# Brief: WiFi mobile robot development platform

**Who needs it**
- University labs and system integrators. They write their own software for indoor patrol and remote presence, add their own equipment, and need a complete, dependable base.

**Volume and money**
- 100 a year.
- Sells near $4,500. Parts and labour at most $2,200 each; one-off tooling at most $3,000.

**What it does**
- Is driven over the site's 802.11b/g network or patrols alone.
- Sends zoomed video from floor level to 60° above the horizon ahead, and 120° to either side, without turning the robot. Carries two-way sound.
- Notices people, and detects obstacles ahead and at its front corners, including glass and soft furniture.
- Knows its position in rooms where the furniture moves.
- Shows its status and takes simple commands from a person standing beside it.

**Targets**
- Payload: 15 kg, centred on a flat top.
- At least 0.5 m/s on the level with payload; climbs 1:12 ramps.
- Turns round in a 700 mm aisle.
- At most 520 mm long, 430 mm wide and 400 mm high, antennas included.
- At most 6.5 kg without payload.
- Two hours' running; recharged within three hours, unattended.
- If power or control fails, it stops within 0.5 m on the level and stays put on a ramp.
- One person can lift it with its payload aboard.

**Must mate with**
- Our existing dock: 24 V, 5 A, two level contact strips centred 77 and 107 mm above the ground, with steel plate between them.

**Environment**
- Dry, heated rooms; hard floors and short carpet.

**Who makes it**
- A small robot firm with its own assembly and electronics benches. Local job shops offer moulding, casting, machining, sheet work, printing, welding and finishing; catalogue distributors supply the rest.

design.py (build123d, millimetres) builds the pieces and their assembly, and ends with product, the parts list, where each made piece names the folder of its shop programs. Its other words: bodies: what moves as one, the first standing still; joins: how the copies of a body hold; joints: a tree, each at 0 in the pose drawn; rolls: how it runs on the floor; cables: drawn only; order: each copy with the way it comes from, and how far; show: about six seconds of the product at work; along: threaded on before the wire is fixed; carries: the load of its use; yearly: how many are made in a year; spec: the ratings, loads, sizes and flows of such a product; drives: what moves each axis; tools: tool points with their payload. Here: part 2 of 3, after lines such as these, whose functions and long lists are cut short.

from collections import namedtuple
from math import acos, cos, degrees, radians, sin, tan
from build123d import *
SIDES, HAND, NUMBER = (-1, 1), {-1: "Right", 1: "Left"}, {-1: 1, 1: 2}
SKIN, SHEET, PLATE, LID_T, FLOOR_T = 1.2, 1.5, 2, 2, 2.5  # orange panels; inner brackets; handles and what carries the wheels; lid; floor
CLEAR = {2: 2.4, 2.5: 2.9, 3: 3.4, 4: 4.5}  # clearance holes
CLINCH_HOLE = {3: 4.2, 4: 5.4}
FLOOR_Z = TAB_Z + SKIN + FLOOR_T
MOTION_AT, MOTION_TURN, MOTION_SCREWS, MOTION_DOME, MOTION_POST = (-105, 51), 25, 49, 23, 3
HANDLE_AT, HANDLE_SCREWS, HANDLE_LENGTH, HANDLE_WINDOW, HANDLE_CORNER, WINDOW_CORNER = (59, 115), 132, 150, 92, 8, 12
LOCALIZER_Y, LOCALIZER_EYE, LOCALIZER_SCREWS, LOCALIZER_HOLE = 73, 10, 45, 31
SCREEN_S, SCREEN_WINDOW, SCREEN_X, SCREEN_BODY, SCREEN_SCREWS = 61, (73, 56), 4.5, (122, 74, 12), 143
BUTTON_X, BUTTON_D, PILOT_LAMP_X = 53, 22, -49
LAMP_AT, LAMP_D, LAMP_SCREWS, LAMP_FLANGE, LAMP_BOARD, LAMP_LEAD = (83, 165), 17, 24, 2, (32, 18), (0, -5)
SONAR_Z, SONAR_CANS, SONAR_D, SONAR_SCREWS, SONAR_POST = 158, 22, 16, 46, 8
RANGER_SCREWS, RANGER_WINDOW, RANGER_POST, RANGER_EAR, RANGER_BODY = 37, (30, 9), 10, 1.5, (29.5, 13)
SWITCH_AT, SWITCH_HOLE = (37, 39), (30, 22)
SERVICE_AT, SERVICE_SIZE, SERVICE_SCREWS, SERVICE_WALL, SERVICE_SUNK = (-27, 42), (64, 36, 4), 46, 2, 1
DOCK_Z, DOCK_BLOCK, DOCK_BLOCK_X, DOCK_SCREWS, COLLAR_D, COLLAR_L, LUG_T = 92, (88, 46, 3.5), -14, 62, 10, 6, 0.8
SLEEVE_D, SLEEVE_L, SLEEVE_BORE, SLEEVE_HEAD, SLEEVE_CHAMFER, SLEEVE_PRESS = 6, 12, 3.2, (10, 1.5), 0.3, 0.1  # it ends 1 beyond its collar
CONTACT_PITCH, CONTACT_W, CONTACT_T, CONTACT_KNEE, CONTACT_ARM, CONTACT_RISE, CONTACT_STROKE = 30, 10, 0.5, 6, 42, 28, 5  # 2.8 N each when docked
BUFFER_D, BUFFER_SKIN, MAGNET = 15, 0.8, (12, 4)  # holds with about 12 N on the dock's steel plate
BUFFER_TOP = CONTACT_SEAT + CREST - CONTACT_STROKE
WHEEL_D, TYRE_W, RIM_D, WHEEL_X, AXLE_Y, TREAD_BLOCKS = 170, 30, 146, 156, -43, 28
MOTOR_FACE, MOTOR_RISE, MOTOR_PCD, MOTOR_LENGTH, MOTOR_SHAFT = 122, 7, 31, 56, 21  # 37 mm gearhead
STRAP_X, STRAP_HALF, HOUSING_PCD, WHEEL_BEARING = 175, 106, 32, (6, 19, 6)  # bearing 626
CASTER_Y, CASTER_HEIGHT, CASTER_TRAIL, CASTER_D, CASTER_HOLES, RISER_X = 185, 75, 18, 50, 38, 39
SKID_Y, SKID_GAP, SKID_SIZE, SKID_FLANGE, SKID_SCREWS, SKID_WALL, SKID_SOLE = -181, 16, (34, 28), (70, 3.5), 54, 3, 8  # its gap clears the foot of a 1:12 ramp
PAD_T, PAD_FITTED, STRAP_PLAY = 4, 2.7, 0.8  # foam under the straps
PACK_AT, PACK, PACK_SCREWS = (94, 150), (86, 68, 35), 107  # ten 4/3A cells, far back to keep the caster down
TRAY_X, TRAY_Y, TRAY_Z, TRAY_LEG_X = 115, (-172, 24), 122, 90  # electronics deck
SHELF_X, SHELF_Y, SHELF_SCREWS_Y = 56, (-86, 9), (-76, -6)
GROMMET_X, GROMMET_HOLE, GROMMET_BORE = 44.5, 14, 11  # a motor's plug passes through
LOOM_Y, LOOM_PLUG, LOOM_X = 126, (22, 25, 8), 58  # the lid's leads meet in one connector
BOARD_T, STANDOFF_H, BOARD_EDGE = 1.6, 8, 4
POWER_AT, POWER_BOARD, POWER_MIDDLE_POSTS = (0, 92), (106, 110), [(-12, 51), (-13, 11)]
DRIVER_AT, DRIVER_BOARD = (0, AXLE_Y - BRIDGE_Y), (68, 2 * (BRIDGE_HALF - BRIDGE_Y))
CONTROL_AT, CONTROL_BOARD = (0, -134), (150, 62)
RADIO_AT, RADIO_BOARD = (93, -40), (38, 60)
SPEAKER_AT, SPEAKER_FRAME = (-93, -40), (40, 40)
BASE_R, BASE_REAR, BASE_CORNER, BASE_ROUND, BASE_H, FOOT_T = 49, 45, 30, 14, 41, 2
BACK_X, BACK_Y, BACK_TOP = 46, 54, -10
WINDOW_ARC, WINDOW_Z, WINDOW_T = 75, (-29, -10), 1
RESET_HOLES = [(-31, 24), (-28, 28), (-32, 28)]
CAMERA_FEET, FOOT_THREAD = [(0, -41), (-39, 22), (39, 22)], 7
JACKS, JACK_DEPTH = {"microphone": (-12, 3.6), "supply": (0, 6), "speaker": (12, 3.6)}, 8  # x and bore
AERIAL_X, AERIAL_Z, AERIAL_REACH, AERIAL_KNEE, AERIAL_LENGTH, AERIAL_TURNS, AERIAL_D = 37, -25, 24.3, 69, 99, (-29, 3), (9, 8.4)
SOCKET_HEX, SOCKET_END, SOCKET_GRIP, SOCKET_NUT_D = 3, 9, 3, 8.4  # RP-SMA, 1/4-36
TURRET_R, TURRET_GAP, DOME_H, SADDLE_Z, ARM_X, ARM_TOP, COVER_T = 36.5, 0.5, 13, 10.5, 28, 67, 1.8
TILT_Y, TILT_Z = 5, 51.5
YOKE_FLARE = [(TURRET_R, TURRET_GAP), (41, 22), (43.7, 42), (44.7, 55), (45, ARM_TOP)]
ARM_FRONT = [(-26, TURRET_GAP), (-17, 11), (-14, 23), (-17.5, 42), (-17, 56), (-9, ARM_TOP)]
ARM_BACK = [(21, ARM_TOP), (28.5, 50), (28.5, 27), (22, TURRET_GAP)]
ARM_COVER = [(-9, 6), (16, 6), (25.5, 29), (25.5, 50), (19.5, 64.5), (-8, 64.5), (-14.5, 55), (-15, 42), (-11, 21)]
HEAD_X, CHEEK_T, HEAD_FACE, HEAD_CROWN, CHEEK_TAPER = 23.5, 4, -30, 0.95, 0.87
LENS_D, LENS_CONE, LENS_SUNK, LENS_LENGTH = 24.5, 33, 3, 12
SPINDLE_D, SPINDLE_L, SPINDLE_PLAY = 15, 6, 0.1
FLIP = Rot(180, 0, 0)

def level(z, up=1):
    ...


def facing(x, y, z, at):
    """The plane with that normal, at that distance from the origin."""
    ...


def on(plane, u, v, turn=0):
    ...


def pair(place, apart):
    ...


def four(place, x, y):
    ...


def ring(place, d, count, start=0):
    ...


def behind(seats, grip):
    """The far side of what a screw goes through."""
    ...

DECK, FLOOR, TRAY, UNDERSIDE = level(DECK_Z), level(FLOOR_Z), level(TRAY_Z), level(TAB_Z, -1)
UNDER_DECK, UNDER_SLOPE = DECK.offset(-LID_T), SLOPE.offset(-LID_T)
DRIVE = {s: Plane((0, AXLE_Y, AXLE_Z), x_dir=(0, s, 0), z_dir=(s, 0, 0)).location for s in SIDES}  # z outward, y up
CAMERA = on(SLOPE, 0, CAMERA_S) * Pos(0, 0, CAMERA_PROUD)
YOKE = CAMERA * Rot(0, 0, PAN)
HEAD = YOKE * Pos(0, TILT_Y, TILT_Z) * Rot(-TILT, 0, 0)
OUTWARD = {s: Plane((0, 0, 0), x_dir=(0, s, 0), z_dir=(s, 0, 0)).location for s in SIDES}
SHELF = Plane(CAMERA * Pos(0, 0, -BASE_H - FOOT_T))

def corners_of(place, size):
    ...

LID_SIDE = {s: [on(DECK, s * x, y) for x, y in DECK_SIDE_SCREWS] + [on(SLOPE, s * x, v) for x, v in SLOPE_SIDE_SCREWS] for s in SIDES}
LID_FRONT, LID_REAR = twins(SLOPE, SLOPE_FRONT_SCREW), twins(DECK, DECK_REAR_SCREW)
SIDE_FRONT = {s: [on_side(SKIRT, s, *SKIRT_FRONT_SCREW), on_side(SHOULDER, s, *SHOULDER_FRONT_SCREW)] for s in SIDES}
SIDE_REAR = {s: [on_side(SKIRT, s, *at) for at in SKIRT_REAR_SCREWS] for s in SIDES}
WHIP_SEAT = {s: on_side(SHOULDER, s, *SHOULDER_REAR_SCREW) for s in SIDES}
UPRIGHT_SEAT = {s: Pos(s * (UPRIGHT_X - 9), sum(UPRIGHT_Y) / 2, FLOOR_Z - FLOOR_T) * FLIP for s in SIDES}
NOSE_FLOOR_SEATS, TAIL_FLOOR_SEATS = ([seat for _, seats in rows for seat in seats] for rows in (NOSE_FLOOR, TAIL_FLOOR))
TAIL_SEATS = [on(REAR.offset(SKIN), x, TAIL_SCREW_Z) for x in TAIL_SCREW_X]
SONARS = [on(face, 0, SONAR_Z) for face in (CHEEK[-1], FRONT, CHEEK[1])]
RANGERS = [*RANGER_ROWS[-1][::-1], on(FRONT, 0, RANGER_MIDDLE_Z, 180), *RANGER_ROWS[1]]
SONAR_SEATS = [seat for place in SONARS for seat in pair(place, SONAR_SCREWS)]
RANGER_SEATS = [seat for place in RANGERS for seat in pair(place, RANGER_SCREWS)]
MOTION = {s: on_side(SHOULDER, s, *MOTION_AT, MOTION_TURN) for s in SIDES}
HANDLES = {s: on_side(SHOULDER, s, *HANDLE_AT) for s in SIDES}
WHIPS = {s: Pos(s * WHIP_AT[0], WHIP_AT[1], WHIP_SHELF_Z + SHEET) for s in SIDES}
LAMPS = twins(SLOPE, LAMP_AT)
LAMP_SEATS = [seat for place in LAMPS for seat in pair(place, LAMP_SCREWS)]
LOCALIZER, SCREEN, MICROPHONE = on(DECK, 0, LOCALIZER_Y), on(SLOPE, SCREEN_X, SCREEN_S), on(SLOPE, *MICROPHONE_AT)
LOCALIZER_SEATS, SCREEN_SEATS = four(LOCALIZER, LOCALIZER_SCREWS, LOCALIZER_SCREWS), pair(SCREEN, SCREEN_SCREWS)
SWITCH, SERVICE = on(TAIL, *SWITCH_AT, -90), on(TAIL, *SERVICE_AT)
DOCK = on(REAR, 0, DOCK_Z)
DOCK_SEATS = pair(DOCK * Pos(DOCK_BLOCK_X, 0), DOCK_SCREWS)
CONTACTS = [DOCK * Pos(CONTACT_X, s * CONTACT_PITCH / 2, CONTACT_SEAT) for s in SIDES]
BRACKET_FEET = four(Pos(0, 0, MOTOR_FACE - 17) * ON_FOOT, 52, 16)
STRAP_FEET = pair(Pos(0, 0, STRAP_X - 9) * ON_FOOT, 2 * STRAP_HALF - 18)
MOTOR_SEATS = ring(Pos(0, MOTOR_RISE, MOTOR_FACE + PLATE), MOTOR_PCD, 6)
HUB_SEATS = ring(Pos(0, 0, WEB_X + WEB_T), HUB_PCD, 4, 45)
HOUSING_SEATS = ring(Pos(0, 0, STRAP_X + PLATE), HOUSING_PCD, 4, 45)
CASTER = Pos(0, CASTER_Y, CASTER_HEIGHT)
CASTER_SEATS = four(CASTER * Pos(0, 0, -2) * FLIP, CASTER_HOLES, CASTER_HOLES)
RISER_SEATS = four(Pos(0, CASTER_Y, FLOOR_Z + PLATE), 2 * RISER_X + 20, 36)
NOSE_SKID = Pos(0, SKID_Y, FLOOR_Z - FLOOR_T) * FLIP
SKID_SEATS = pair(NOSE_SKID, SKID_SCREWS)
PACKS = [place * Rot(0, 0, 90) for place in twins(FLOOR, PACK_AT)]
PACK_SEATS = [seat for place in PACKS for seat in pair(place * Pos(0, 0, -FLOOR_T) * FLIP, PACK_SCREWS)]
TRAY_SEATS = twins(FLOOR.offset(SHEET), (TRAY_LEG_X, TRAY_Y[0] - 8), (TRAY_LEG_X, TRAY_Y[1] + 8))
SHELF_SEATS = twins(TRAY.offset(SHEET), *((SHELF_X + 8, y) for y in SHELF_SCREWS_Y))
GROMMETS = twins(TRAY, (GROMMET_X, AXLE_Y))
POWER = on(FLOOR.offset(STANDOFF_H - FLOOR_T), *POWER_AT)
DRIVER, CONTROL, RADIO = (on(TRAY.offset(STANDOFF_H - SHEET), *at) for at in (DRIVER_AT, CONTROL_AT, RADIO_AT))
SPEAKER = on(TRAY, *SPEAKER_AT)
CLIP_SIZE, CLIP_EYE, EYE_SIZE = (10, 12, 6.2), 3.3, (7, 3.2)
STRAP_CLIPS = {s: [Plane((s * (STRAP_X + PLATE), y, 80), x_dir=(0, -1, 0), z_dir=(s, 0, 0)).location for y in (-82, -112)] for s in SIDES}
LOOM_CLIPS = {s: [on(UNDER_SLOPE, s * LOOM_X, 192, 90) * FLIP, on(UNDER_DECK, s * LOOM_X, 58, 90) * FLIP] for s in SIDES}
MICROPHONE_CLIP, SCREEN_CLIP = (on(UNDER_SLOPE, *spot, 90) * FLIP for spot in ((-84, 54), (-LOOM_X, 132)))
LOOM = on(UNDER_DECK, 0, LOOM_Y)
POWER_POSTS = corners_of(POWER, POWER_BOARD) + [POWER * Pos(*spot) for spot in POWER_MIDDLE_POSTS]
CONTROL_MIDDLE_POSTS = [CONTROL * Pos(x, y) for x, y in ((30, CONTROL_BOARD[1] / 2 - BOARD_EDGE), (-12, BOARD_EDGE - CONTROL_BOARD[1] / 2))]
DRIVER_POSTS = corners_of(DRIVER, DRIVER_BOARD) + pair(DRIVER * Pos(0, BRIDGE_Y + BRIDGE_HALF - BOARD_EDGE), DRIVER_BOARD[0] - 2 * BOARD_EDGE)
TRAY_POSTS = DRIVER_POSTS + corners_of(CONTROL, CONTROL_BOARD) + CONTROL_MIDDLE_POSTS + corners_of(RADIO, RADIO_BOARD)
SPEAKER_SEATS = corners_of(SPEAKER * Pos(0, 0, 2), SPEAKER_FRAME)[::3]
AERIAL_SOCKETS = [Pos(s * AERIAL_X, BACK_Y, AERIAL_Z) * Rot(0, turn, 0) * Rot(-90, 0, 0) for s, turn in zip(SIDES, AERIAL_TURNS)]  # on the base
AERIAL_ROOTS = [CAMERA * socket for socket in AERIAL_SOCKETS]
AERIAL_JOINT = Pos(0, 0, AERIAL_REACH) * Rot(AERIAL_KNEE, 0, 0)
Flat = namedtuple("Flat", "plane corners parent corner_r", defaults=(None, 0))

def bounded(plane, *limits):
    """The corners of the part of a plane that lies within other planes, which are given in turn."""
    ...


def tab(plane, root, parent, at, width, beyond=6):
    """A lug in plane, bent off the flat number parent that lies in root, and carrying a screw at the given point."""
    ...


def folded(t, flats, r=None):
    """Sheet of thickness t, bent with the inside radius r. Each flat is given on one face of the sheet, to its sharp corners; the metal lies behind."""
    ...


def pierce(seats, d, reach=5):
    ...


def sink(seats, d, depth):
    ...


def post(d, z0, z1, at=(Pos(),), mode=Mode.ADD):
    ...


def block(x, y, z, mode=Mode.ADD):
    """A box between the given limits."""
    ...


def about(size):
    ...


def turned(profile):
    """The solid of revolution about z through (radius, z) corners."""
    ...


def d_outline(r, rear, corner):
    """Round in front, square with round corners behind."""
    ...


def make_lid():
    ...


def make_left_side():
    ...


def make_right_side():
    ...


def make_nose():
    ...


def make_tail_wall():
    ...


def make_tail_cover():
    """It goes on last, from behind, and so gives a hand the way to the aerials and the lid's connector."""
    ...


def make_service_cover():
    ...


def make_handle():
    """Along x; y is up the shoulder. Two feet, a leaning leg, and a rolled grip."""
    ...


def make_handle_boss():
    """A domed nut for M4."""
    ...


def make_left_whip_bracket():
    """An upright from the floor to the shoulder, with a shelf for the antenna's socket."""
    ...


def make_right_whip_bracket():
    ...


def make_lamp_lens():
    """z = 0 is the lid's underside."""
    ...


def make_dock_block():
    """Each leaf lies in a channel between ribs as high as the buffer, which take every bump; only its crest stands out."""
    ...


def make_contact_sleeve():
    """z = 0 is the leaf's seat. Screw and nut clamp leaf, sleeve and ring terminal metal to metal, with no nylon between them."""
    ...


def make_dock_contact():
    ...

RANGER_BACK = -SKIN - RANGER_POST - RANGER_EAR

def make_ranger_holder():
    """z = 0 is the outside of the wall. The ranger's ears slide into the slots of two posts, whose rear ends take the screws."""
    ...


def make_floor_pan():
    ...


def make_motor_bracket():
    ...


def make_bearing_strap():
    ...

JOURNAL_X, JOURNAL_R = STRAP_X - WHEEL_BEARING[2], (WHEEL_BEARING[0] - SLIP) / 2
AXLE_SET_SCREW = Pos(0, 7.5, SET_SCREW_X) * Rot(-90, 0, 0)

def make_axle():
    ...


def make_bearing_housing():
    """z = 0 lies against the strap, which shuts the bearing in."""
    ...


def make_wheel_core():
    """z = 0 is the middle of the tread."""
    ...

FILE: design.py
def make_caster_riser():
    top, feet = level(CASTER_HEIGHT + PLATE), level(FLOOR_Z + PLATE)
    front, rear = facing(0, 1, 0, CASTER_Y - 28), facing(0, 1, 0, CASTER_Y + 28)
    legs = {s: facing(s, 0, 0, RISER_X) for s in SIDES}
    flats = [Flat(top, bounded(top, front, legs[1], rear, legs[-1]))]
    for s in SIDES:
        flats += [Flat(legs[s], bounded(legs[s], top, front, feet, rear), 0), Flat(feet, bounded(feet, legs[s], front, facing(s, 0, 0, RISER_X + 17), rear), len(flats), 3)]
    with BuildPart() as riser:
        add(folded(PLATE, flats))
        pierce(CASTER_SEATS, CLINCH_HOLE[4])
        pierce(RISER_SEATS, CLEAR[4])
    return riser.part


def make_nose_skid():
    """z = 0 lies against the floor pan's underside, and z points down. It catches the robot when the caster lifts."""
    (width, depth), (length, flange) = SKID_SIZE, SKID_FLANGE
    drop = FLOOR_Z - FLOOR_T - SKID_GAP
    with BuildPart() as skid:
        block(about(width), about(depth), (0, drop))
        fillet(skid.faces().sort_by(Axis.Z)[-1].edges().filter_by(Axis.X), SKID_SOLE)
        block(about(length), about(depth), (0, flange))
        block(about(width - 2 * SKID_WALL), about(depth - 2 * SKID_WALL), (0, drop - SKID_SOLE), Mode.SUBTRACT)
        pierce(pair(Pos(), SKID_SCREWS), CLEAR[3])
    return skid.part


def cage(size, screws, width):
    """A hat strap over a box that stands on z = 0, with a lip down each of the box's other two sides."""
    length, depth, height = size
    top, feet = level(height + SHEET), level(SHEET)
    legs, lips = ({s: facing(s * i, s * j, 0, span / 2 + SHEET + STRAP_PLAY) for s in SIDES} for i, j, span in ((1, 0, length), (0, 1, depth)))
    a, b = (facing(0, s, 0, width / 2) for s in SIDES)
    edge = {s: facing(s, 0, 0, width / 2 + 4) for s in SIDES}
    flats = [Flat(top, bounded(top, legs[1], b, edge[1], lips[1], edge[-1], b, legs[-1], a, edge[-1], lips[-1], edge[1], a), None, 3)]
    for s in SIDES:
        leg = len(flats)
        flats += [
            Flat(legs[s], bounded(legs[s], top, a, feet, b), 0),
            tab(feet, legs[s], leg, Vector(s * screws / 2, 0, SHEET), width),
            tab(lips[s], top, 0, Vector(0, 0, height - 2) + lips[s].origin, width + 8),
        ]
    with BuildPart() as strap:
        add(folded(SHEET, flats))
        pierce(pair(Pos(), screws), CLINCH_HOLE[3])
    return strap.part


def make_battery_strap():
    return cage((*PACK[:2], PACK[2] + PAD_FITTED), PACK_SCREWS, 30)


def make_screen_strap():
    return cage((*SCREEN_BODY[:2], SCREEN_BODY[2] + PAD_FITTED), SCREEN_SCREWS, 30)


def make_foam_pad():
    """Squeezed by a third under a strap."""
    with BuildPart() as pad:
        with BuildSketch():
            RectangleRounded(70, 26, 3)
        extrude(amount=PAD_T)
    return pad.part


def make_electronics_deck():
    ends = [facing(0, s, 0, s * y) for s, y in zip(SIDES, TRAY_Y)]
    feet = FLOOR.offset(SHEET)
    flats = [Flat(TRAY, bounded(TRAY, ends[0], facing(1, 0, 0, TRAY_X), ends[1], facing(-1, 0, 0, TRAY_X)))]
    for k, seat in enumerate(TRAY_SEATS):
        end, (a, b) = ends[k // 2], (facing(1, 0, 0, seat.position.X + s * 14) for s in SIDES)
        flats += [Flat(end, bounded(end, TRAY, a, feet, b), 0), tab(feet, end, len(flats), seat.position, 28)]
    with BuildPart() as deck:
        add(folded(SHEET, flats))
        pierce(GROMMETS, GROMMET_HOLE)
        pierce(TRAY_SEATS, CLEAR[3])
        pierce(SHELF_SEATS + SPEAKER_SEATS, CLINCH_HOLE[3])
        pierce(TRAY_POSTS, CLINCH_HOLE[3], STANDOFF_H + 1)
    return deck.part


def make_camera_shelf():
    feet, (front, rear) = TRAY.offset(SHEET), (facing(0, 1, 0, y) for y in SHELF_Y)
    legs = {s: facing(s, 0, 0, SHELF_X) for s in SIDES}
    flats = [Flat(SHELF, bounded(SHELF, front, legs[1], rear, legs[-1]))]
    for s in SIDES:
        flats += [Flat(legs[s], bounded(legs[s], SHELF, front, feet, rear), 0), Flat(feet, bounded(feet, legs[s], front, facing(s, 0, 0, SHELF_X + 14), rear), len(flats), 3)]
    with BuildPart() as shelf:
        add(folded(SHEET, flats))
        with BuildSketch(Plane.YZ):
            with Locations((sum(SHELF_Y) / 2, TRAY_Z + 33)):
                RectangleRounded(64, 40, 8)
        extrude(amount=SHELF_X, both=True, mode=Mode.SUBTRACT)
        pierce([on(SHELF, *at) for at in CAMERA_FEET], CLEAR[3])
        with BuildSketch(*map(Plane, SHELF_SEATS)):  # the camera is set to the lid's opening
            SlotCenterToCenter(4, CLEAR[3], rotation=90)
        extrude(amount=-SHEET, mode=Mode.SUBTRACT)
    return shelf.part


def circuit_board(size, holes, d=3.2):
    with BuildPart() as board:
        with BuildSketch():
            RectangleRounded(*size, 2)
        extrude(amount=BOARD_T)
        pierce(holes, d)
    return board.part


POWER_HOLES, DRIVER_HOLES = [POWER.inverse() * place for place in POWER_POSTS], [DRIVER.inverse() * place for place in DRIVER_POSTS]
CONTROL_HOLES = corners_of(Pos(), CONTROL_BOARD) + [CONTROL.inverse() * place for place in CONTROL_MIDDLE_POSTS]
LAMP_HOLES = pair(Pos(), LAMP_SCREWS)


def make_power_board():
    return circuit_board(POWER_BOARD, POWER_HOLES)


def make_driver_board():
    return circuit_board(DRIVER_BOARD, DRIVER_HOLES)


def make_control_board():
    return circuit_board(CONTROL_BOARD, CONTROL_HOLES)


def make_lamp_board():
    return circuit_board(LAMP_BOARD, LAMP_HOLES, 2.2)


# ---------------------------------------------------------------- camera
# A pan-tilt-zoom network camera, bought whole with its motors, home switches and harness; its inside is left undrawn.

SMA, SMA_PITCH = 6.35, 0.706  # 1/4-36


def base_body(inset):
    with BuildPart() as body:
        with BuildSketch(level(-inset)):
            add(d_outline(BASE_R - inset, BASE_REAR - inset, BASE_CORNER - inset))
        extrude(amount=inset - BASE_H)
        fillet(body.faces().sort_by(Axis.Z)[-1].edges(), BASE_ROUND - inset)
        with BuildSketch(level(BACK_TOP - inset)):
            with Locations((0, BACK_Y - inset)):
                RectangleRounded(2 * (BACK_X - inset), 40, 3, align=(Align.CENTER, Align.MAX))
        extrude(amount=inset - BASE_H - BACK_TOP)
    return body.part


def window_patch(margin):
    """What lies before the window's seat, which is sunk into the base's front."""
    with BuildPart() as patch:
        with BuildSketch(Plane.XZ):
            with Locations((0, sum(WINDOW_Z) / 2)):
                RectangleRounded(2 * (BASE_R * sin(radians(WINDOW_ARC / 2)) + margin), WINDOW_Z[1] - WINDOW_Z[0] + 2 * margin, 3 + margin)
        extrude(amount=2 * BASE_R)
        add(base_body(WINDOW_T), mode=Mode.SUBTRACT)
    return patch.part


def make_base_window():
    with BuildPart() as window:
        add(window_patch(0))
        add(base_body(0), mode=Mode.INTERSECT)
    return window.part


def make_camera_base():
    with BuildPart() as base:
        add(base_body(0))
        add(window_patch(0.2), mode=Mode.SUBTRACT)
        with BuildSketch(*map(Plane, AERIAL_SOCKETS)):
            RegularPolygon(4, 6, major_radius=False)
        extrude(amount=SOCKET_HEX)
        post(SMA, SOCKET_HEX, SOCKET_END, AERIAL_SOCKETS)
        for x, d in JACKS.values():
            sink([Pos(x, BACK_Y, AERIAL_Z) * Rot(-90, 0, 0)], d, JACK_DEPTH)
        sink([Pos(*spot) for spot in RESET_HOLES], 1.2, 6)
        sink([Pos()], SPINDLE_D + SPINDLE_PLAY, SPINDLE_L)
        post(3, -BASE_H, FOOT_THREAD - BASE_H, [Pos(*spot) for spot in CAMERA_FEET], Mode.SUBTRACT)
    return base.part


def make_base_floor():
    with BuildPart() as floor:
        extrude(base_body(0).faces().sort_by(Axis.Z)[0], FOOT_T)
        post(CLEAR[3], -BASE_H - FOOT_T, -BASE_H, [Pos(*spot) for spot in CAMERA_FEET], Mode.SUBTRACT)
    return floor.part


def flare(inset):
    """The round body that the yoke's outer faces lie on."""
    points = [(r - inset, z) for r, z in YOKE_FLARE]
    with BuildPart() as body:
        with BuildSketch(Plane.XZ):
            with BuildLine():
                Spline(*points)
                Polyline(points[-1], (0, points[-1][1]), (0, points[0][1]), points[0])
            make_face()
        revolve(axis=Axis.Z)
    return body.part.rotate(Axis.Z, 90)


def arm_panel(gap, side):
    with BuildPart() as prism:
        with BuildSketch(Plane.YZ.offset(side * ARM_X)) as outline:
            Polygon(*ARM_COVER, align=None)
            fillet(outline.vertices(), 8)
            if gap:
                offset(amount=gap)
        extrude(amount=side * 20)
        add(flare(COVER_T), mode=Mode.SUBTRACT)
    return prism.part


def make_yoke():
    with BuildPart() as yoke:
        with BuildSketch(Plane.YZ) as outline:
            with BuildLine():
                Spline(*ARM_FRONT)
                Line(ARM_FRONT[-1], ARM_BACK[0])
                Spline(*ARM_BACK)
                Line(ARM_BACK[-1], ARM_FRONT[0])
            make_face()
            fillet(outline.vertices().group_by(Axis.Y)[-1], 6)
        extrude(amount=50, both=True)
        add(flare(0), mode=Mode.INTERSECT)
        with BuildSketch(Plane.XZ):  # the turret's dome
            with BuildLine():
                Polyline((0, DOME_H), (0, TURRET_GAP), (TURRET_R - 0.3, TURRET_GAP))
                TangentArc((0, DOME_H), (TURRET_R - 0.3, TURRET_GAP), tangent=(1, 0))
            make_face()
        revolve(axis=Axis.Z)
        with BuildSketch(Plane.XZ):
            with Locations((0, SADDLE_Z)):
                RectangleRounded(2 * ARM_X, 2 * ARM_TOP, 2, align=(Align.CENTER, Align.MIN))
        extrude(amount=50, both=True, mode=Mode.SUBTRACT)
        post(SPINDLE_D, SPINDLE_PLAY / 2 - SPINDLE_L, TURRET_GAP)
        for s in SIDES:
            add(arm_panel(0.25, s), mode=Mode.SUBTRACT)
            post(SPINDLE_D, HEAD_X + SPINDLE_PLAY / 2, ARM_X, [Pos(0, TILT_Y, TILT_Z) * OUTWARD[s]])
    return yoke.part


def make_left_arm_cover():
    with BuildPart() as cover:
        add(arm_panel(0, 1))
        add(flare(0), mode=Mode.INTERSECT)
    return cover.part


def make_right_arm_cover():
    with BuildPart() as cover:
        add(make_left_arm_cover())
        mirror(about=Plane.YZ, mode=Mode.REPLACE)
    return cover.part


def head_outline(x, size=1):
    """The head seen from the side, about the tilt axis: face, chin, belly, back and crown."""
    with BuildSketch(Plane.YZ.offset(x)) as outline:
        with BuildLine():
            grown = lambda *points: [(size * y, size * z) for y, z in points]
            Polyline(*grown((HEAD_FACE, 22), (HEAD_FACE, -24), (-19, -28.5)))
            ThreePointArc(*grown((-19, -28.5), (5, -26.5), (28, -19.5)))
            ThreePointArc(*grown((28, -19.5), (35, 0), (28, 19.5)))
            ThreePointArc(*grown((28, 19.5), (0, 25.5), (HEAD_FACE, 22)))
        make_face()
        fillet(outline.vertices(), 3 * size)
    return outline.sketch


LENS = Plane.XZ.offset(-HEAD_FACE).location  # on the head's face


def make_head_shell():
    with BuildPart() as head:
        loft([head_outline(x, size) for x, size in ((-HEAD_X, HEAD_CROWN), (0, 1), (HEAD_X, HEAD_CROWN))])
        chin = Plane((0, -23.5, -26.5), x_dir=(1, 0, 0), z_dir=(0, -0.38, -0.92))
        with BuildSketch(chin.offset(-1.5)):  # the microphone's blister
            Ellipse(13, 5.5)
        with BuildSketch(chin.offset(1.6)):
            Ellipse(7.5, 3)
        loft()
        with BuildSketch(chin):
            SlotOverall(7, 1.6)
        extrude(amount=3, both=True, mode=Mode.SUBTRACT)
        with Locations(LENS):
            add(turned([(0, 1), (LENS_CONE / 2 + 1.4, 1), (LENS_D / 2, -LENS_SUNK), (LENS_D / 2, -LENS_LENGTH), (0, -LENS_LENGTH)]), mode=Mode.SUBTRACT)
    return head.part


def make_left_head_cheek():
    outer = HEAD_X + CHEEK_T
    with BuildPart() as cheek:
        loft([head_outline(HEAD_X, HEAD_CROWN), head_outline(outer, CHEEK_TAPER)])
        post(SPINDLE_D + SPINDLE_PLAY, HEAD_X, outer, [OUTWARD[1]], Mode.SUBTRACT)
    return cheek.part


def make_right_head_cheek():
    with BuildPart() as cheek:
        add(make_left_head_cheek())
        mirror(about=Plane.YZ, mode=Mode.REPLACE)
    return cheek.part


def make_lens_block():
    """z = 0 is the head's face. A bezel, the zoom's stepped barrel, and the front glass."""
    r, front = LENS_D / 2, -LENS_SUNK
    with BuildPart() as lens:
        with BuildSketch(Plane.XZ):
            with BuildLine():
                Polyline(
                    (0, front - 1.5), (0, -LENS_LENGTH), (r, -LENS_LENGTH), (r, front), (r - 2, front), (r - 2.5, front - 0.8),
                    (r - 4.5, front - 0.8), (r - 5, front - 1.6), (r - 6.5, front - 1.6), (r - 7, front - 2.6),
                )
                TangentArc((0, front - 1.5), (r - 7, front - 2.6), tangent=(1, 0))
            make_face()
        revolve(axis=Axis.Z)
    return lens.part


def make_aerial():
    """A hinged RP-SMA antenna with a swivel nut; z = 0 is the camera's back."""
    root, tip = (d / 2 for d in AERIAL_D)
    mouth, seam = SOCKET_END - SOCKET_GRIP, AERIAL_LENGTH - 12
    with BuildPart() as rod:
        add(turned([(0, 0), (root, 0), (tip, seam - 0.3), (tip - 0.3, seam), (tip, seam + 0.3), (tip, AERIAL_LENGTH), (0, AERIAL_LENGTH)]))
        fillet(rod.faces().sort_by(Axis.Z)[-1].edges(), 3.5)
    with BuildPart() as aerial:
        post(SOCKET_NUT_D, mouth, AERIAL_REACH)
        with Locations(AERIAL_JOINT):
            Sphere(root + 0.2)
            add(rod.part)
        post(SMA, mouth, SOCKET_END, mode=Mode.SUBTRACT)
    return aerial.part


# ---------------------------------------------------------------- bought parts

HEADS = {"ISO7045": {2: (4, 1.6), 2.5: (5, 2.1), 3: (5.6, 2.4)}, "ISO7380": {3: (5.7, 1.65), 4: (7.6, 2.2)}, "TAPPING": {2.9: (5.5, 2.4)}}
NUTS = {2: (4, 1.6), 3: (5.5, 2.4), 6: (8, 2), SMA: (8, 1.8)}


def screw(standard, d, length):
    head, height = HEADS[standard][d]
    with BuildPart() as part:
        add(turned([(0, -length), (0.38 * d, -length), (d / 2, 0.12 * d - length), (d / 2, 0), (head / 2, 0), (head / 2, 0.35 * height), (0.42 * head, 0.75 * height), (0.27 * head, height), (0, height)]))
        with BuildSketch(level(height)):
            if standard == "ISO7380":
                RegularPolygon(0.32 * d, 6, major_radius=False)
            else:
                Rectangle(0.5 * head, 0.12 * head)
                Rectangle(0.12 * head, 0.5 * head)
        extrude(amount=-0.55 * height, mode=Mode.SUBTRACT)
    return part.part


def set_screw(d, length):
    with BuildPart() as part:
        add(turned([(0, 0), (0, -length), (0.38 * d, -length), (d / 2, 0.12 * d - length), (d / 2, 0)]))
        with BuildSketch():
            RegularPolygon(d / 4, 6, major_radius=False)
        extrude(amount=-0.4 * length, mode=Mode.SUBTRACT)
    return part.part


def nut(d):
    with BuildPart() as part:
        with BuildSketch():
            RegularPolygon(NUTS[d][0] / 2, 6, major_radius=False)
            Circle(d / 2, mode=Mode.SUBTRACT)
        extrude(amount=NUTS[d][1])
    return part.part


def lock_nut():
    with BuildPart() as part:
        add(nut(3))
        add(tube(3, 5.2, NUTS[3][1], 4))
    return part.part


def tube(bore, d, z0, z1):
    return turned([(bore / 2, z0), (d / 2, z0), (d / 2, z1), (bore / 2, z1)])


def clinch_nut(d):
    body, height = {3: (6.3, 1.5), 4: (7.9, 2)}[d]
    return turned([(d / 2, -0.9), (CLINCH_HOLE[d] / 2, -0.9), (CLINCH_HOLE[d] / 2, 0), (body / 2, 0), (body / 2, height), (d / 2, height)])


def make_gearmotor():
    """z = 0 is the gearhead's face."""
    middle = [Pos(0, MOTOR_RISE)]
    with BuildPart() as motor:
        post(37, -24, 0, middle)
        post(34.5, 3 - MOTOR_LENGTH, -24, middle)
        post(12, -MOTOR_LENGTH, -24, middle)
        for s in SIDES:  # brush tags
            block((s * 11, s * 11.6), (MOTOR_RISE - 2, MOTOR_RISE + 2), (-MOTOR_LENGTH - 1, 3 - MOTOR_LENGTH))
        post(12, 0, 6)
        post(6.05, -10, 6, mode=Mode.SUBTRACT)
        sink(ring(middle[0], MOTOR_PCD, 6), 3, 5)
    return motor.part


def flatted_shaft(d, z0, z1, flat_from):
    with BuildPart() as shaft:
        post(d - 0.02, z0, z1)
        chamfer(shaft.faces().sort_by(Axis.Z)[-1].edges(), 0.6)
        block(about(d), (d / 2 - 0.5, d), (flat_from, z1), Mode.SUBTRACT)
    return shaft.part


def make_tyre():
    r, rim, half = WHEEL_D / 2, RIM_D / 2 - 0.3, TYRE_W / 2  # stretched over the rim
    with BuildPart() as tyre:
        with BuildSketch(Plane.XZ) as section:
            Polygon((rim, -half), (r, -half), (r, half), (rim, half), (rim, 3), (rim + 1.5, 1.5), (rim + 1.5, -1.5), (rim, -3), align=None)
            fillet(section.vertices().group_by(Axis.X)[-1], 8)
        revolve(axis=Axis.Z)
        for s in SIDES:
            with Locations(*ring(Pos(0, 0, s * (half - 4)), WHEEL_D, TREAD_BLOCKS, s * 90 / TREAD_BLOCKS)):
                Box(6, 4, 12, mode=Mode.SUBTRACT)
    return tyre.part


ENCODER, ENCODER_EAR = Pos(0, 0, STRAP_X + PLATE) * Rot(0, 0, 45), 2
CODE_SET_SCREW = Rot(0, 0, 45) * Pos(0, 6, 3.6) * Rot(-90, 0, 0)


def make_encoder():
    ears = pair(Pos(), HOUSING_PCD)
    with BuildPart() as encoder:
        post(22, 0, 10.5)
        with BuildSketch():
            SlotCenterToCenter(HOUSING_PCD, 7)
        extrude(amount=ENCODER_EAR)
        with Locations(Rot(0, 0, -45) * Pos(0, 12, 6)):  # socket
            Box(8, 6, 5)
        post(19.5, 1, 9.3, mode=Mode.SUBTRACT)
        post(7, 0, 1, mode=Mode.SUBTRACT)
        pierce(ears, 3.2)
        post(3, 0, 6, [CODE_SET_SCREW], Mode.SUBTRACT)  # way in for the key
    return encoder.part


def make_code_wheel():
    with BuildPart() as wheel:
        add(turned([(3.015, 1.2), (6, 1.2), (6, 6), (9, 6), (9, 6.6), (4.5, 6.6), (4.5, 7.5), (3.015, 7.5)]))
        sink([CODE_SET_SCREW], 2, 5)
    return wheel.part


def make_caster_plate():
    """z = 0 is the top of the plate."""
    with BuildPart() as plate:
        with BuildSketch():
            RectangleRounded(CASTER_HOLES + 12, CASTER_HOLES + 12, 6)
        extrude(amount=-2)
        post(32, -6, -2)
        post(8, -15, -6)
        post(13, -17, -15)
        pierce(four(Pos(), CASTER_HOLES, CASTER_HOLES), CLEAR[4])
    return plate.part


CASTER_AXLE = Pos(0, CASTER_TRAIL, CASTER_D / 2 - CASTER_HEIGHT) * OUTWARD[1]


def make_caster_fork():
    y, z = CASTER_TRAIL, CASTER_D / 2 - CASTER_HEIGHT
    with BuildPart() as fork:
        with BuildSketch(Plane.YZ) as outline:
            Polygon((-14, -10), (y - 5, z - 7), (y + 8, z - 7), (20, -10), align=None)
            fillet(outline.vertices().group_by(Axis.Y)[0], 5)
        extrude(amount=12, both=True)
        block(about(20), about(80), (-80, -14.9), Mode.SUBTRACT)
        post(34, -14.9, -6.05)
        post(8.1, -15, 0, mode=Mode.SUBTRACT)
        post(6, -13.5, 13.5, [CASTER_AXLE])
    return fork.part


def make_caster_wheel():
    with BuildPart() as wheel:
        add(turned([(3.05, -9.8), (7, -9.8), (7, -6), (17, -6), (18, -9), (CASTER_D / 2, -9), (CASTER_D / 2, 9), (18, 9), (17, 6), (7, 6), (7, 9.8), (3.05, 9.8)]))
        fillet(wheel.edges().filter_by(GeomType.CIRCLE).group_by(SortBy.RADIUS)[-1], 4)
    return wheel.part


def make_battery_pack():
    """Two rows of five cells in a sleeve."""
    with BuildPart() as pack:
        with BuildSketch(Plane.XZ):
            RectangleRounded(PACK[0], PACK[2], 8, align=(Align.CENTER, Align.MIN))
        extrude(amount=PACK[1] / 2, both=True)
    return pack.part


def make_ranger():
    """Sharp GP2Y0A21; z = 0 is the outside of the wall."""
    with BuildPart() as ranger:
        block(*map(about, RANGER_BODY), (RANGER_BACK, RANGER_BACK + 6.3))
        with BuildSketch(level(RANGER_BACK)):
            RectangleRounded(29.4, 8.4, 1)
        extrude(amount=13.2)
        with BuildSketch(level(RANGER_BACK)):
            SlotCenterToCenter(RANGER_SCREWS, 7.5)
        extrude(amount=RANGER_EAR)
        block(about(10), (-12, -6), (RANGER_BACK + 1, RANGER_BACK + 6))  # socket
        sink(pair(Pos(0, 0, RANGER_BACK + 13.2), 20), 6.5, 1)
        pierce(pair(Pos(0, 0, RANGER_BACK), RANGER_SCREWS), 3.2)
    return ranger.part


def sensor_board(size, screws, d, stand):
    """A module's board on two tapped posts behind the wall, with its socket at the back."""
    top = -SKIN - stand
    with BuildPart() as board:
        block(about(size[0]), about(size[1]), (top - BOARD_T, top))
        post(2 * d, top, -SKIN, pair(Pos(), screws))
        block(about(10), about(5), (top - BOARD_T - 6, top - BOARD_T))
        pierce(pair(Pos(), screws), d, SKIN + stand + BOARD_T)
    return board.part


def make_sonar_can():
    r, foot = SONAR_D / 2, -SKIN - SONAR_POST
    return turned([(0, foot), (r, foot), (r, 2.5), (r - 0.5, 3), (r - 1.8, 3), (r - 1.8, 0), (2.5, -1), (0, -1)])


def make_motion_dome():
    with BuildPart() as dome:
        with BuildSketch(Plane.XZ):
            with BuildLine():
                Polyline((0, 10.5), (0, -SKIN - MOTION_POST), (MOTION_DOME / 2, -SKIN - MOTION_POST), (MOTION_DOME / 2, 0))
                TangentArc((0, 10.5), (MOTION_DOME / 2, 0), tangent=(1, 0))
            make_face()
        revolve(axis=Axis.Z)
    return dome.part


def make_screen_computer():
    """z = 0 is its face, which lies against the lid."""
    with BuildPart() as computer:
        with BuildSketch():
            RectangleRounded(*SCREEN_BODY[:2], 10)
        extrude(amount=-SCREEN_BODY[2])
        with BuildSketch():
            with Locations((-SCREEN_X, 0)):
                Rectangle(SCREEN_WINDOW[0] - 3, SCREEN_WINDOW[1] - 6)
        extrude(amount=-1.5, mode=Mode.SUBTRACT)
        post(4, 0, 1.5, [Pos(PILOT_LAMP_X - SCREEN_X, 0)])
    return computer.part


def make_screen_glass():
    with BuildPart() as glass:
        block(about(SCREEN_WINDOW[0] - 3), about(SCREEN_WINDOW[1] - 6), (-1.5, -0.3))
    return glass.part


def make_screen_button():
    r = BUTTON_D / 2
    return turned([(4, 0), (r, 0), (r, 1.5), (r - 1.5, 2.6), (r - 4, 2.6), (4, 1.4)])


LOCALIZER_BODY = (52, 54, 24)


def make_localizer():
    """z = 0 lies against the deck's underside."""
    eye = [Pos(0, LOCALIZER_EYE)]
    with BuildPart() as unit:
        block(about(LOCALIZER_BODY[0]), about(LOCALIZER_BODY[1]), (-LOCALIZER_BODY[2], 0))
        post(LOCALIZER_HOLE - 0.5, -4, 0, eye, Mode.SUBTRACT)
        post(16, -4, 1.5, eye)
        post(9, 0.7, 1.5, eye, Mode.SUBTRACT)
        sink(four(Pos(), LOCALIZER_SCREWS, LOCALIZER_SCREWS), 2.5, 7)
    return unit.part


def make_emitter():
    with BuildPart() as emitter:
        post(4.5, -4, 1.5)
        fillet(emitter.faces().sort_by(Axis.Z)[-1].edges(), 2)
    return emitter.part


def make_microphone():
    """Goes in from below; z = 0 is the top of the lid."""
    return turned([(0, -10), (5, -10), (5, -LID_T), (3, -LID_T), (3, 3), (2.5, 3), (2.5, 10), (1.8, 11), (0, 11)])


def make_main_switch():
    with BuildPart() as switch:
        with BuildSketch():
            RectangleRounded(SWITCH_HOLE[0] + 4, SWITCH_HOLE[1] + 4, 2)
        extrude(amount=2.5)
        with BuildSketch():
            RectangleRounded(SWITCH_HOLE[0] - 0.2, SWITCH_HOLE[1] - 0.2, 1)
        extrude(amount=-18)
        with BuildSketch(Plane.XZ):  # catches behind the panel
            for s in SIDES:
                x = SWITCH_HOLE[0] / 2
                Polygon(*[(s * (x - 0.2), -SKIN - 0.05), (s * (x - 0.2), -9), (s * (x + 0.5), -SKIN - 0.05)][::s], align=None)
        extrude(amount=4, both=True)
        with Locations(*four(Pos(0, 0, -22), 12.8, 11)):  # two poles
            Box(0.8, 6.3, 8)
    return switch.part


def make_switch_rocker():
    with BuildPart() as rocker:
        with BuildSketch(Plane.XZ):
            Polygon((-13, 2.5), (13, 2.5), (11, 9.5), (0, 5), (-13, 3.2), align=None)
        extrude(amount=9, both=True)
    return rocker.part


def make_radio():
    with BuildPart() as radio:
        add(circuit_board(RADIO_BOARD, corners_of(Pos(), RADIO_BOARD)))
        block(about(30), about(36), (BOARD_T, BOARD_T + 9))
        block(about(12), (-28, -22), (BOARD_T, BOARD_T + 6))
        post(4, BOARD_T, BOARD_T + 5, pair(Pos(0, 24), 12))
    return radio.part


def make_speaker():
    with BuildPart() as speaker:
        with BuildSketch():
            RectangleRounded(*SPEAKER_FRAME, 4)
        extrude(amount=2)
        add(turned([(0, 2), (18, 2), (18, 14), (16, 14), (6, 8), (0, 10)]))
        pierce(corners_of(Pos(), SPEAKER_FRAME), 3.2)
    return speaker.part


def make_cable_clip():
    """The leads run along x."""
    with BuildPart() as clip:
        block(about(CLIP_SIZE[0]), about(CLIP_SIZE[1]), (0, 1.2))
        block(about(CLIP_SIZE[0] - 4), about(CLIP_SIZE[1] - 2), (1.2, CLIP_SIZE[2]))
        with BuildSketch(Plane.YZ):
            with Locations((0, CLIP_EYE)):
                SlotOverall(*EYE_SIZE)
        extrude(amount=CLIP_SIZE[0], both=True, mode=Mode.SUBTRACT)
    return clip.part


def make_loom_connector():
    """Plug and socket, mated; z = 0 lies against the deck."""
    width, length, height = LOOM_PLUG
    with BuildPart() as connector:
        block(about(width), about(length), (-height, 0))
        block(about(5), (-2, length / 2 - 2), (-height - 2.5, -height))  # latch
    return connector.part


def make_magnet():
    with BuildPart() as magnet:
        post(MAGNET[0], 0, MAGNET[1])
        chamfer(magnet.edges().filter_by(GeomType.CIRCLE), 0.2)
    return magnet.part


def make_ring_terminal():
    with BuildPart() as lug:
        with BuildSketch():
            with Locations((3, 0)):
                SlotCenterToCenter(6, 5.8)
        extrude(amount=LUG_T)
        post(3.8, 6, 15, [Pos(0, 0, 1.9) * OUTWARD[1]])
        pierce([Pos()], 3.2)
    return lug.part


def make_grommet():
    bore, waist, rim = GROMMET_BORE / 2, GROMMET_HOLE / 2, GROMMET_HOLE / 2 + 2
    return turned([(bore, 1.5), (rim, 1.5), (rim, 0), (waist, 0), (waist, -SHEET), (rim, -SHEET), (rim, -SHEET - 1.5), (bore, -SHEET - 1.5)])


def make_whip_socket():
    return turned([(0, -12), (2, -12), (2, -SHEET - 2), (4.5, -SHEET - 2), (4.5, -SHEET), (SMA / 2, -SHEET), (SMA / 2, 9), (0, 9)])


def make_whip():
    with BuildPart() as whip:
        with BuildSketch(Plane.XZ):
            with BuildLine():
                Polyline((0, 200), (0, 9), (SMA / 2, 9), (SMA / 2, 3), (5, 3), (5, 18), (5.8, 22), (5.8, 44), (5.3, 44.5), (6.2, 46), (6.4, 105))
                Spline((6.4, 105), (5.9, 125), (4.2, 150), (3.6, 170), (3.3, 197))
                TangentArc((0, 200), (3.3, 197), tangent=(1, 0))
            make_face()
        revolve(axis=Axis.Z)
        sink([Pos(s * 5.8, 0, 34) * OUTWARD[s] for s in SIDES], 3, 0.8)  # the hinge's pin
    return whip.part


# ---------------------------------------------------------------- small parts, by where they go


def sunk(seats, depth):
    return [seat * Pos(0, 0, -depth) for seat in seats]


def drives(seats):
    return {s: [DRIVE[s] * seat for seat in seats] for s in SIDES}


def each(name, by_side):
    return {(name, s): seats for s, seats in by_side.items()}


WHEEL_FEET = drives(BRACKET_FEET + STRAP_FEET)
ON_BOARD = -BOARD_T
LUGS = behind(CONTACTS, SLEEVE_L)
CLIPS = [*STRAP_CLIPS[-1], *STRAP_CLIPS[1], *LOOM_CLIPS[-1], *LOOM_CLIPS[1], MICROPHONE_CLIP, SCREEN_CLIP]
SMALL = {  # piece: (standard, {where: places})
    "Screw M2x6": ("ISO7045 M2x6", {"sonars": SONAR_SEATS}),
    "Screw M2x8": ("ISO7045 M2x8", {"lamps": LAMP_SEATS}),
    "Screw M2.5x6": ("ISO7045 M2.5x6", {"localizer": LOCALIZER_SEATS, **each("motion", {s: pair(MOTION[s], MOTION_SCREWS) for s in SIDES})}),

    "Screw M3x6": ("ISO7045 M3x6", {
        "lid": LID_SIDE[-1] + LID_SIDE[1] + LID_FRONT, "screen": SCREEN_SEATS, "tail cover": TAIL_SEATS + LID_REAR, "nose": NOSE_FLOOR_SEATS, "tail": TAIL_FLOOR_SEATS,
        **each("side", {s: SIDE_FRONT[s] + SIDE_REAR[s] for s in SIDES}), "whips": list(WHIP_SEAT.values()), "uprights": list(UPRIGHT_SEAT.values()),
        "packs": PACK_SEATS, "deck": TRAY_SEATS, "shelf": SHELF_SEATS, "speaker": SPEAKER_SEATS,
        "power": sunk(POWER_POSTS, ON_BOARD), "boards": sunk(TRAY_POSTS, ON_BOARD),
        **each("motor", drives(MOTOR_SEATS)), **each("housing", drives(HOUSING_SEATS[1::2])),
    }),
    "Screw M3x8": ("ISO7045 M3x8", {
        "service": pair(SERVICE * Pos(0, 0, SERVICE_SIZE[2] - SERVICE_SUNK), SERVICE_SCREWS), "dock": sunk(DOCK_SEATS, -DOCK_BLOCK[2]),
        "camera": behind([on(SHELF, *spot) for spot in CAMERA_FEET], SHEET), "skid": sunk(SKID_SEATS, -SKID_FLANGE[1]),
        **each("encoder", drives(sunk(HOUSING_SEATS[::2], -ENCODER_EAR))),
    }),
    "Screw M3x20": ("ISO7045 M3x20", {"contacts": sunk(CONTACTS, -CONTACT_T)}),
    "Screw M4x8": ("ISO7380 M4x8", {
        **each("bracket", drives(BRACKET_FEET)), **each("strap", drives(STRAP_FEET)), "riser": RISER_SEATS, "caster": CASTER_SEATS,
        **each("handle", {s: behind(pair(HANDLES[s], HANDLE_SCREWS), SKIN) for s in SIDES}),
    }),
    "Screw M4x10": ("ISO7380 M4x10", each("hub", drives(HUB_SEATS))),
    "Screw 2.9x19": ("TAPPING 2.9x19", {"rangers": RANGER_SEATS}),
    "Set screw M4x5": ("ISO4026 M4x5", each("axle", drives([AXLE_SET_SCREW]))),
    "Set screw M2x3": ("ISO4026 M2x3", each("code wheel", drives([ENCODER * CODE_SET_SCREW]))),
    "Nut M2": ("ISO4032 M2", {"lamps": behind(LAMP_SEATS, LID_T + LAMP_FLANGE + BOARD_T)}),
    "Lock nut M3": ("ISO10511 M3", {"contacts": sunk(LUGS, -LUG_T)}),
    "Clinch nut M3": ("CLINCH M3", {
        "Floor pan-1": behind(NOSE_FLOOR_SEATS + TAIL_FLOOR_SEATS, SKIN + FLOOR_T) + behind(TRAY_SEATS, SHEET + FLOOR_T) + behind(SKID_SEATS, FLOOR_T),
        **{f"Battery strap-{k + 1}": behind(PACK_SEATS[2 * k:2 * k + 2], FLOOR_T + SHEET) for k in range(2)},
        "Nose-1": behind(LID_FRONT, LID_T + SKIN) + behind(SIDE_FRONT[-1] + SIDE_FRONT[1], 2 * SKIN),
        "Tail wall-1": behind(SIDE_REAR[-1] + SIDE_REAR[1] + TAIL_SEATS, 2 * SKIN) + behind(DOCK_SEATS, SKIN),
        "Tail cover-1": behind(LID_REAR, LID_T + SKIN) + behind(pair(SERVICE, SERVICE_SCREWS), SKIN),
        "Right side-1": behind(LID_SIDE[-1], LID_T + SKIN), "Left side-1": behind(LID_SIDE[1], LID_T + SKIN),
        **{f"{HAND[s]} whip bracket-1": behind([WHIP_SEAT[s]], SKIN + SHEET) + behind([UPRIGHT_SEAT[s]], FLOOR_T + SHEET) for s in SIDES},
        "Electronics deck-1": behind(SHELF_SEATS, 2 * SHEET) + behind(SPEAKER_SEATS, 2 + SHEET), "Screen strap-1": behind(SCREEN_SEATS, LID_T + SHEET),
    }),
    "Clinch nut M4": ("CLINCH M4", {"Floor pan-1": behind(WHEEL_FEET[-1] + WHEEL_FEET[1] + RISER_SEATS, PLATE + FLOOR_T), "Caster riser-1": behind(CASTER_SEATS, 2 + PLATE)}),
    "Standoff": (f"STANDOFF M3x{STANDOFF_H}", {"Floor pan-1": sunk(POWER_POSTS, STANDOFF_H), "Electronics deck-1": sunk(TRAY_POSTS, STANDOFF_H)}),
    "Antenna nut": ("brass nut 1/4-36", each("whip", {s: [WHIPS[s]] for s in SIDES})),
}
PRESSED = ("Clinch nut M3", "Clinch nut M4", "Standoff")


def places(piece):
    return [place for group in SMALL[piece][1].values() for place in group]


def copies(piece, where):
    """The names and places of the copies of a small part that go there."""
    wheres = [key for key, group in SMALL[piece][1].items() for _ in group]
    return [(f"{piece}-{k + 1}", place) for k, place in enumerate(places(piece)) if wheres[k] == where]


def names(piece, where):
    return [name for name, _ in copies(piece, where)]


def standard(piece):
    kind, size = SMALL[piece][0].split()
    d, length = map(float, size.lstrip("M").split("x"))
    return set_screw(d, length) if kind == "ISO4026" else screw(kind, d, length)


def spread(shape, spots):
    return [place * shape for place in spots]


UNDER_LID = Pos(0, 0, -LID_T)


def both_drives(place=Pos()):
    return [DRIVE[s] * place for s in SIDES]


if __name__ == "__main__":
    assembly = Compound(children=[
        Location() * make_floor_pan(),  # Floor pan-1
        Location() * make_nose(),  # Nose-1
        Location() * make_right_side(),  # Right side-1
        Location() * make_left_side(),  # Left side-1
        Location() * make_tail_wall(),  # Tail wall-1
        Location() * make_tail_cover(),  # Tail cover-1
        Location() * make_lid(),  # Lid-1
        SERVICE * make_service_cover(),  # Service cover-1
        *spread(make_handle(), HANDLES.values()),  # Handle
        *spread(make_handle_boss(), [seat for s in SIDES for seat in pair(HANDLES[s] * Pos(0, 0, PLATE), HANDLE_SCREWS)]),  # Handle boss
        Location() * make_right_whip_bracket(),  # Right whip bracket-1
        Location() * make_left_whip_bracket(),  # Left whip bracket-1
        *spread(make_whip_socket(), WHIPS.values()),  # Whip socket
        *spread(make_whip(), WHIPS.values()),  # Whip antenna
        SWITCH * make_main_switch(),  # Main switch-1
        SWITCH * make_switch_rocker(),  # Switch rocker-1
        DOCK * make_dock_block(),  # Dock block-1
        DOCK * Pos(0, 0, BUFFER_TOP - BUFFER_SKIN - MAGNET[1]) * make_magnet(),  # Dock magnet-1
        *spread(make_contact_sleeve(), CONTACTS),  # Contact sleeve
        *spread(make_dock_contact(), CONTACTS),  # Dock contact
        *spread(make_ring_terminal(), LUGS),  # Ring terminal
        *spread(make_cable_clip(), CLIPS),  # Cable clip
        LOOM * make_loom_connector(),  # Loom connector-1
        *spread(make_motor_bracket(), both_drives()),  # Motor bracket
        *spread(make_gearmotor(), both_drives(Pos(0, 0, MOTOR_FACE))),  # Gearmotor
        *spread(flatted_shaft(6, -10, MOTOR_SHAFT, 8), both_drives(Pos(0, 0, MOTOR_FACE))),  # Gearmotor shaft
        *spread(make_axle(), both_drives()),  # Axle
        *spread(make_wheel_core(), both_drives(Pos(0, 0, WHEEL_X))),  # Wheel core
        *spread(make_tyre(), both_drives(Pos(0, 0, WHEEL_X))),  # Tyre
        *spread(make_bearing_strap(), both_drives()),  # Bearing strap
        *spread(make_bearing_housing(), both_drives(Pos(0, 0, STRAP_X))),  # Bearing housing
        *spread(tube(14.8, WHEEL_BEARING[1], 0, WHEEL_BEARING[2]) + tube(10.3, 14.8, 0.3, WHEEL_BEARING[2] - 0.3), both_drives(Pos(0, 0, JOURNAL_X))),  # Wheel bearing outer ring
        *spread(tube(WHEEL_BEARING[0], 10.2, 0, WHEEL_BEARING[2]), both_drives(Pos(0, 0, JOURNAL_X))),  # Wheel bearing inner ring
        *spread(make_encoder(), both_drives(ENCODER)),  # Encoder
        *spread(make_code_wheel(), both_drives(ENCODER)),  # Code wheel
        Location() * make_caster_riser(),  # Caster riser-1
        CASTER * make_caster_plate(),  # Caster plate-1
        CASTER * make_caster_fork(),  # Caster fork-1
        CASTER * CASTER_AXLE * make_caster_wheel(),  # Caster wheel-1
        NOSE_SKID * make_nose_skid(),  # Nose skid-1
        *spread(make_battery_pack(), PACKS),  # Battery pack
        *spread(make_battery_strap(), PACKS),  # Battery strap
        *spread(make_foam_pad(), [*sunk(PACKS, -PACK[2]), *behind([SCREEN], LID_T + SCREEN_BODY[2])]),  # Foam pad
        POWER * make_power_board(),  # Power board-1
        Location() * make_electronics_deck(),  # Electronics deck-1
        *spread(make_grommet(), GROMMETS),  # Grommet
        DRIVER * make_driver_board(),  # Motor driver board-1
        CONTROL * make_control_board(),  # Controller board-1
        RADIO * make_radio(),  # WiFi module-1
        SPEAKER * make_speaker(),  # Speaker-1
        *spread(make_ranger(), RANGERS),  # Infrared ranger
        *spread(make_ranger_holder(), RANGERS),  # Ranger holder
        *spread(sensor_board((51, 21), SONAR_SCREWS, 2, SONAR_POST), SONARS),  # Sonar board
        *spread(make_sonar_can(), [can for place in SONARS for can in pair(place, SONAR_CANS)]),  # Sonar transducer
        *spread(sensor_board((56, 26), MOTION_SCREWS, 2.5, MOTION_POST), MOTION.values()),  # Motion sensor
        *spread(make_motion_dome(), MOTION.values()),  # Motion sensor dome
        SCREEN * UNDER_LID * make_screen_computer(),  # Screen computer-1
        on(UNDER_SLOPE, 0, SCREEN_S) * make_screen_glass(),  # Screen glass-1
        on(UNDER_SLOPE, BUTTON_X, SCREEN_S) * make_screen_button(),  # Screen key ring-1
        on(UNDER_SLOPE, BUTTON_X, SCREEN_S) * turned([(0, 0), (4, 0), (4, 1.6), (2.5, 2.4), (0, 2.6)]),  # Screen key-1
        SCREEN * UNDER_LID * FLIP * make_screen_strap(),  # Screen strap-1
        LOCALIZER * UNDER_LID * make_localizer(),  # Localizer-1
        *spread(make_emitter(), ring(LOCALIZER * UNDER_LID * Pos(0, LOCALIZER_EYE), 24, 12)),  # Localizer emitter
        MICROPHONE * make_microphone(),  # Microphone-1
        MICROPHONE * nut(6),  # Microphone nut-1
        *spread(make_lamp_lens(), sunk(LAMPS, LID_T)),  # Lamp lens
        *spread(make_lamp_board(), sunk(LAMPS, LID_T + LAMP_FLANGE + BOARD_T)),  # Lamp board
        Location() * make_camera_shelf(),  # Camera shelf-1
        CAMERA * make_camera_base(),  # Camera base-1
        CAMERA * make_base_window(),  # Base window-1
        CAMERA * make_base_floor(),  # Base floor-1
        *spread(make_aerial(), AERIAL_ROOTS),  # Camera aerial
        YOKE * make_yoke(),  # Yoke-1
        YOKE * make_right_arm_cover(),  # Right arm cover-1
        YOKE * make_left_arm_cover(),  # Left arm cover-1
        HEAD * make_head_shell(),  # Head shell-1
        HEAD * make_right_head_cheek(),  # Right head cheek-1
        HEAD * make_left_head_cheek(),  # Left head cheek-1
        HEAD * LENS * make_lens_block(),  # Lens block-1
        *spread(standard("Screw M2x6"), places("Screw M2x6")),  # Screw M2x6
        *spread(standard("Screw M2x8"), places("Screw M2x8")),  # Screw M2x8
        *spread(standard("Screw M2.5x6"), places("Screw M2.5x6")),  # Screw M2.5x6
        *spread(standard("Screw M3x6"), places("Screw M3x6")),  # Screw M3x6
        *spread(standard("Screw M3x8"), places("Screw M3x8")),  # Screw M3x8
        *spread(standard("Screw M3x20"), places("Screw M3x20")),  # Screw M3x20
        *spread(standard("Screw M4x8"), places("Screw M4x8")),  # Screw M4x8
        *spread(standard("Screw M4x10"), places("Screw M4x10")),  # Screw M4x10
        *spread(standard("Screw 2.9x19"), places("Screw 2.9x19")),  # Screw 2.9x19
        *spread(standard("Set screw M4x5"), places("Set screw M4x5")),  # Set screw M4x5
        *spread(standard("Set screw M2x3"), places("Set screw M2x3")),  # Set screw M2x3
        *spread(nut(2), places("Nut M2")),  # Nut M2
        *spread(lock_nut(), places("Lock nut M3")),  # Lock nut M3
        *spread(nut(SMA), places("Antenna nut")),  # Antenna nut
        *spread(clinch_nut(3), places("Clinch nut M3")),  # Clinch nut M3
        *spread(clinch_nut(4), places("Clinch nut M4")),  # Clinch nut M4
        *spread(tube(3, CLINCH_HOLE[3], 0, STANDOFF_H), places("Standoff")),  # Standoff
    ])


# ---------------------------------------------------------------- the product

ORANGE, GREY, WHITE = "#e2480c paint", "#9aa3a3 paint", "#e9ebe8 plastic"
ALLOY = "aluminium 5052-H32"
MADE = {  # material, finish
    "Floor pan": (ALLOY, "aluminium"), "Nose": (ALLOY, ORANGE), "Right side": (ALLOY, ORANGE), "Left side": (ALLOY, ORANGE),
    "Tail wall": (ALLOY, ORANGE), "Tail cover": (ALLOY, ORANGE), "Lid": (ALLOY, GREY), "Handle": (ALLOY, "aluminium"),
    "Right whip bracket": (ALLOY, "aluminium"), "Left whip bracket": (ALLOY, "aluminium"), "Motor bracket": (ALLOY, "aluminium"),
    "Bearing strap": (ALLOY, "aluminium"), "Caster riser": (ALLOY, "aluminium"), "Battery strap": (ALLOY, "aluminium"),
    "Screen strap": (ALLOY, "aluminium"), "Electronics deck": (ALLOY, "aluminium"), "Camera shelf": (ALLOY, "aluminium"),
    "Dock contact": ("phosphor bronze", "nickel"), "Contact sleeve": ("brass C360", "nickel"), "Foam pad": ("foam", "black rubber"),
    "Handle boss": ("aluminium 6061-T6", "aluminium"), "Axle": ("aluminium 7075-T6", "aluminium"), "Bearing housing": ("aluminium 6061-T6", "aluminium"),
    "Wheel core": ("PA12", "#a9adb0 plastic"), "Service cover": ("PA12", "#9aa3a3 plastic"), "Dock block": ("PA12", "black plastic"), "Ranger holder": ("PA12", "black plastic"), "Nose skid": ("PA12", "black plastic"),
    "Lamp lens": ("PETG", "#2fd06a plastic"),
    "Power board": ("FR4", "green plastic"), "Motor driver board": ("FR4", "green plastic"), "Controller board": ("FR4", "green plastic"), "Lamp board": ("FR4", "green plastic"),
}


def xyz(place):
    return [round(v, 3) for v in (place.position if isinstance(place, Location) else place)]


def way(place, sign=1):
    return [round(sign * v, 5) for v in Plane(place).z_dir]


def thread(d, pitch, seats, start, end, male=False):
    return [{"male": male, "d": d, "pitch": pitch, "from": xyz(seat * Pos(0, 0, start)), "to": xyz(seat * Pos(0, 0, end))} for seat in seats]


def bought(name, finish, grams, material="ABS", **more):
    return {"bought": name, "finish": finish, "grams": grams, "material": material, **more}


GEARMOTOR = "DC gear motor 37 mm, 12 V 2.5 A stall, 50:1 spur gearbox, 90 rpm, 2.1 N m"
ENCODER_KIT = "optical kit encoder 5 V, 200 lines, 800 counts a turn"
SWIVEL_CASTER = "plate swivel castor 50 mm, ball race, soft tread, 30 kg"
PTZ_CAMERA = "pan-tilt-zoom network camera with WiFi and audio, 10x zoom, pan and tilt stepper motors with gearbox, 12 V 9 W"
SONAR, MOTION_SENSOR = "ultrasonic range sensor module 40 kHz 5 V", "pyroelectric motion sensor module 5 V"
TOUCH_SCREEN, LANDMARK_SENSOR = "3.5 inch touch screen computer 320 x 240, 5 V 2 W", "infrared landmark localization sensor 12 V 1 W"
ROCKER = "snap-in double-pole rocker switch 30 x 22, 16 A"
HERE = [Pos()]
BOUGHT = {
    "Gearmotor": bought(GEARMOTOR, "zinc steel", 195, "steel", threads=thread(3, 0.5, ring(Pos(0, MOTOR_RISE), MOTOR_PCD, 6), 0, -5)),
    "Gearmotor shaft": bought(GEARMOTOR, "steel", 7, "steel"),
    "Encoder": bought(ENCODER_KIT, "black plastic", 5), "Code wheel": bought(ENCODER_KIT, "aluminium", 1, "aluminium", threads=thread(2, 0.4, [CODE_SET_SCREW], 0, -3)),
    "Tyre": bought("foam-cored rubber tyre 170 x 30", "black rubber", 110, "rubber"),
    "Wheel bearing outer ring": {"bought": "BEARING 626"}, "Wheel bearing inner ring": {"bought": "BEARING 626"},
    "Caster plate": bought(SWIVEL_CASTER, "zinc steel", 40, "steel"), "Caster fork": bought(SWIVEL_CASTER, "zinc steel", 45, "steel"),
    "Caster wheel": bought(SWIVEL_CASTER, "dark grey plastic", 25, "PA6"),
    "Battery pack": bought("NiMH battery pack 12 V 3.8 Ah, ten 4/3A cells, with thermistor and thermal fuse", "black plastic", 540, "PVC"),
    "Main switch": bought(ROCKER, "black plastic", 10, "PA6"), "Switch rocker": bought(ROCKER, "#d0281c plastic", 2, "PC"),
    "WiFi module": bought("802.11b/g serial WiFi module, two channels, 5 V 1.5 W", "steel", 25, "FR4"),
    "Speaker": bought("loudspeaker 40 mm 8 ohm 1 W", "black plastic", 18),
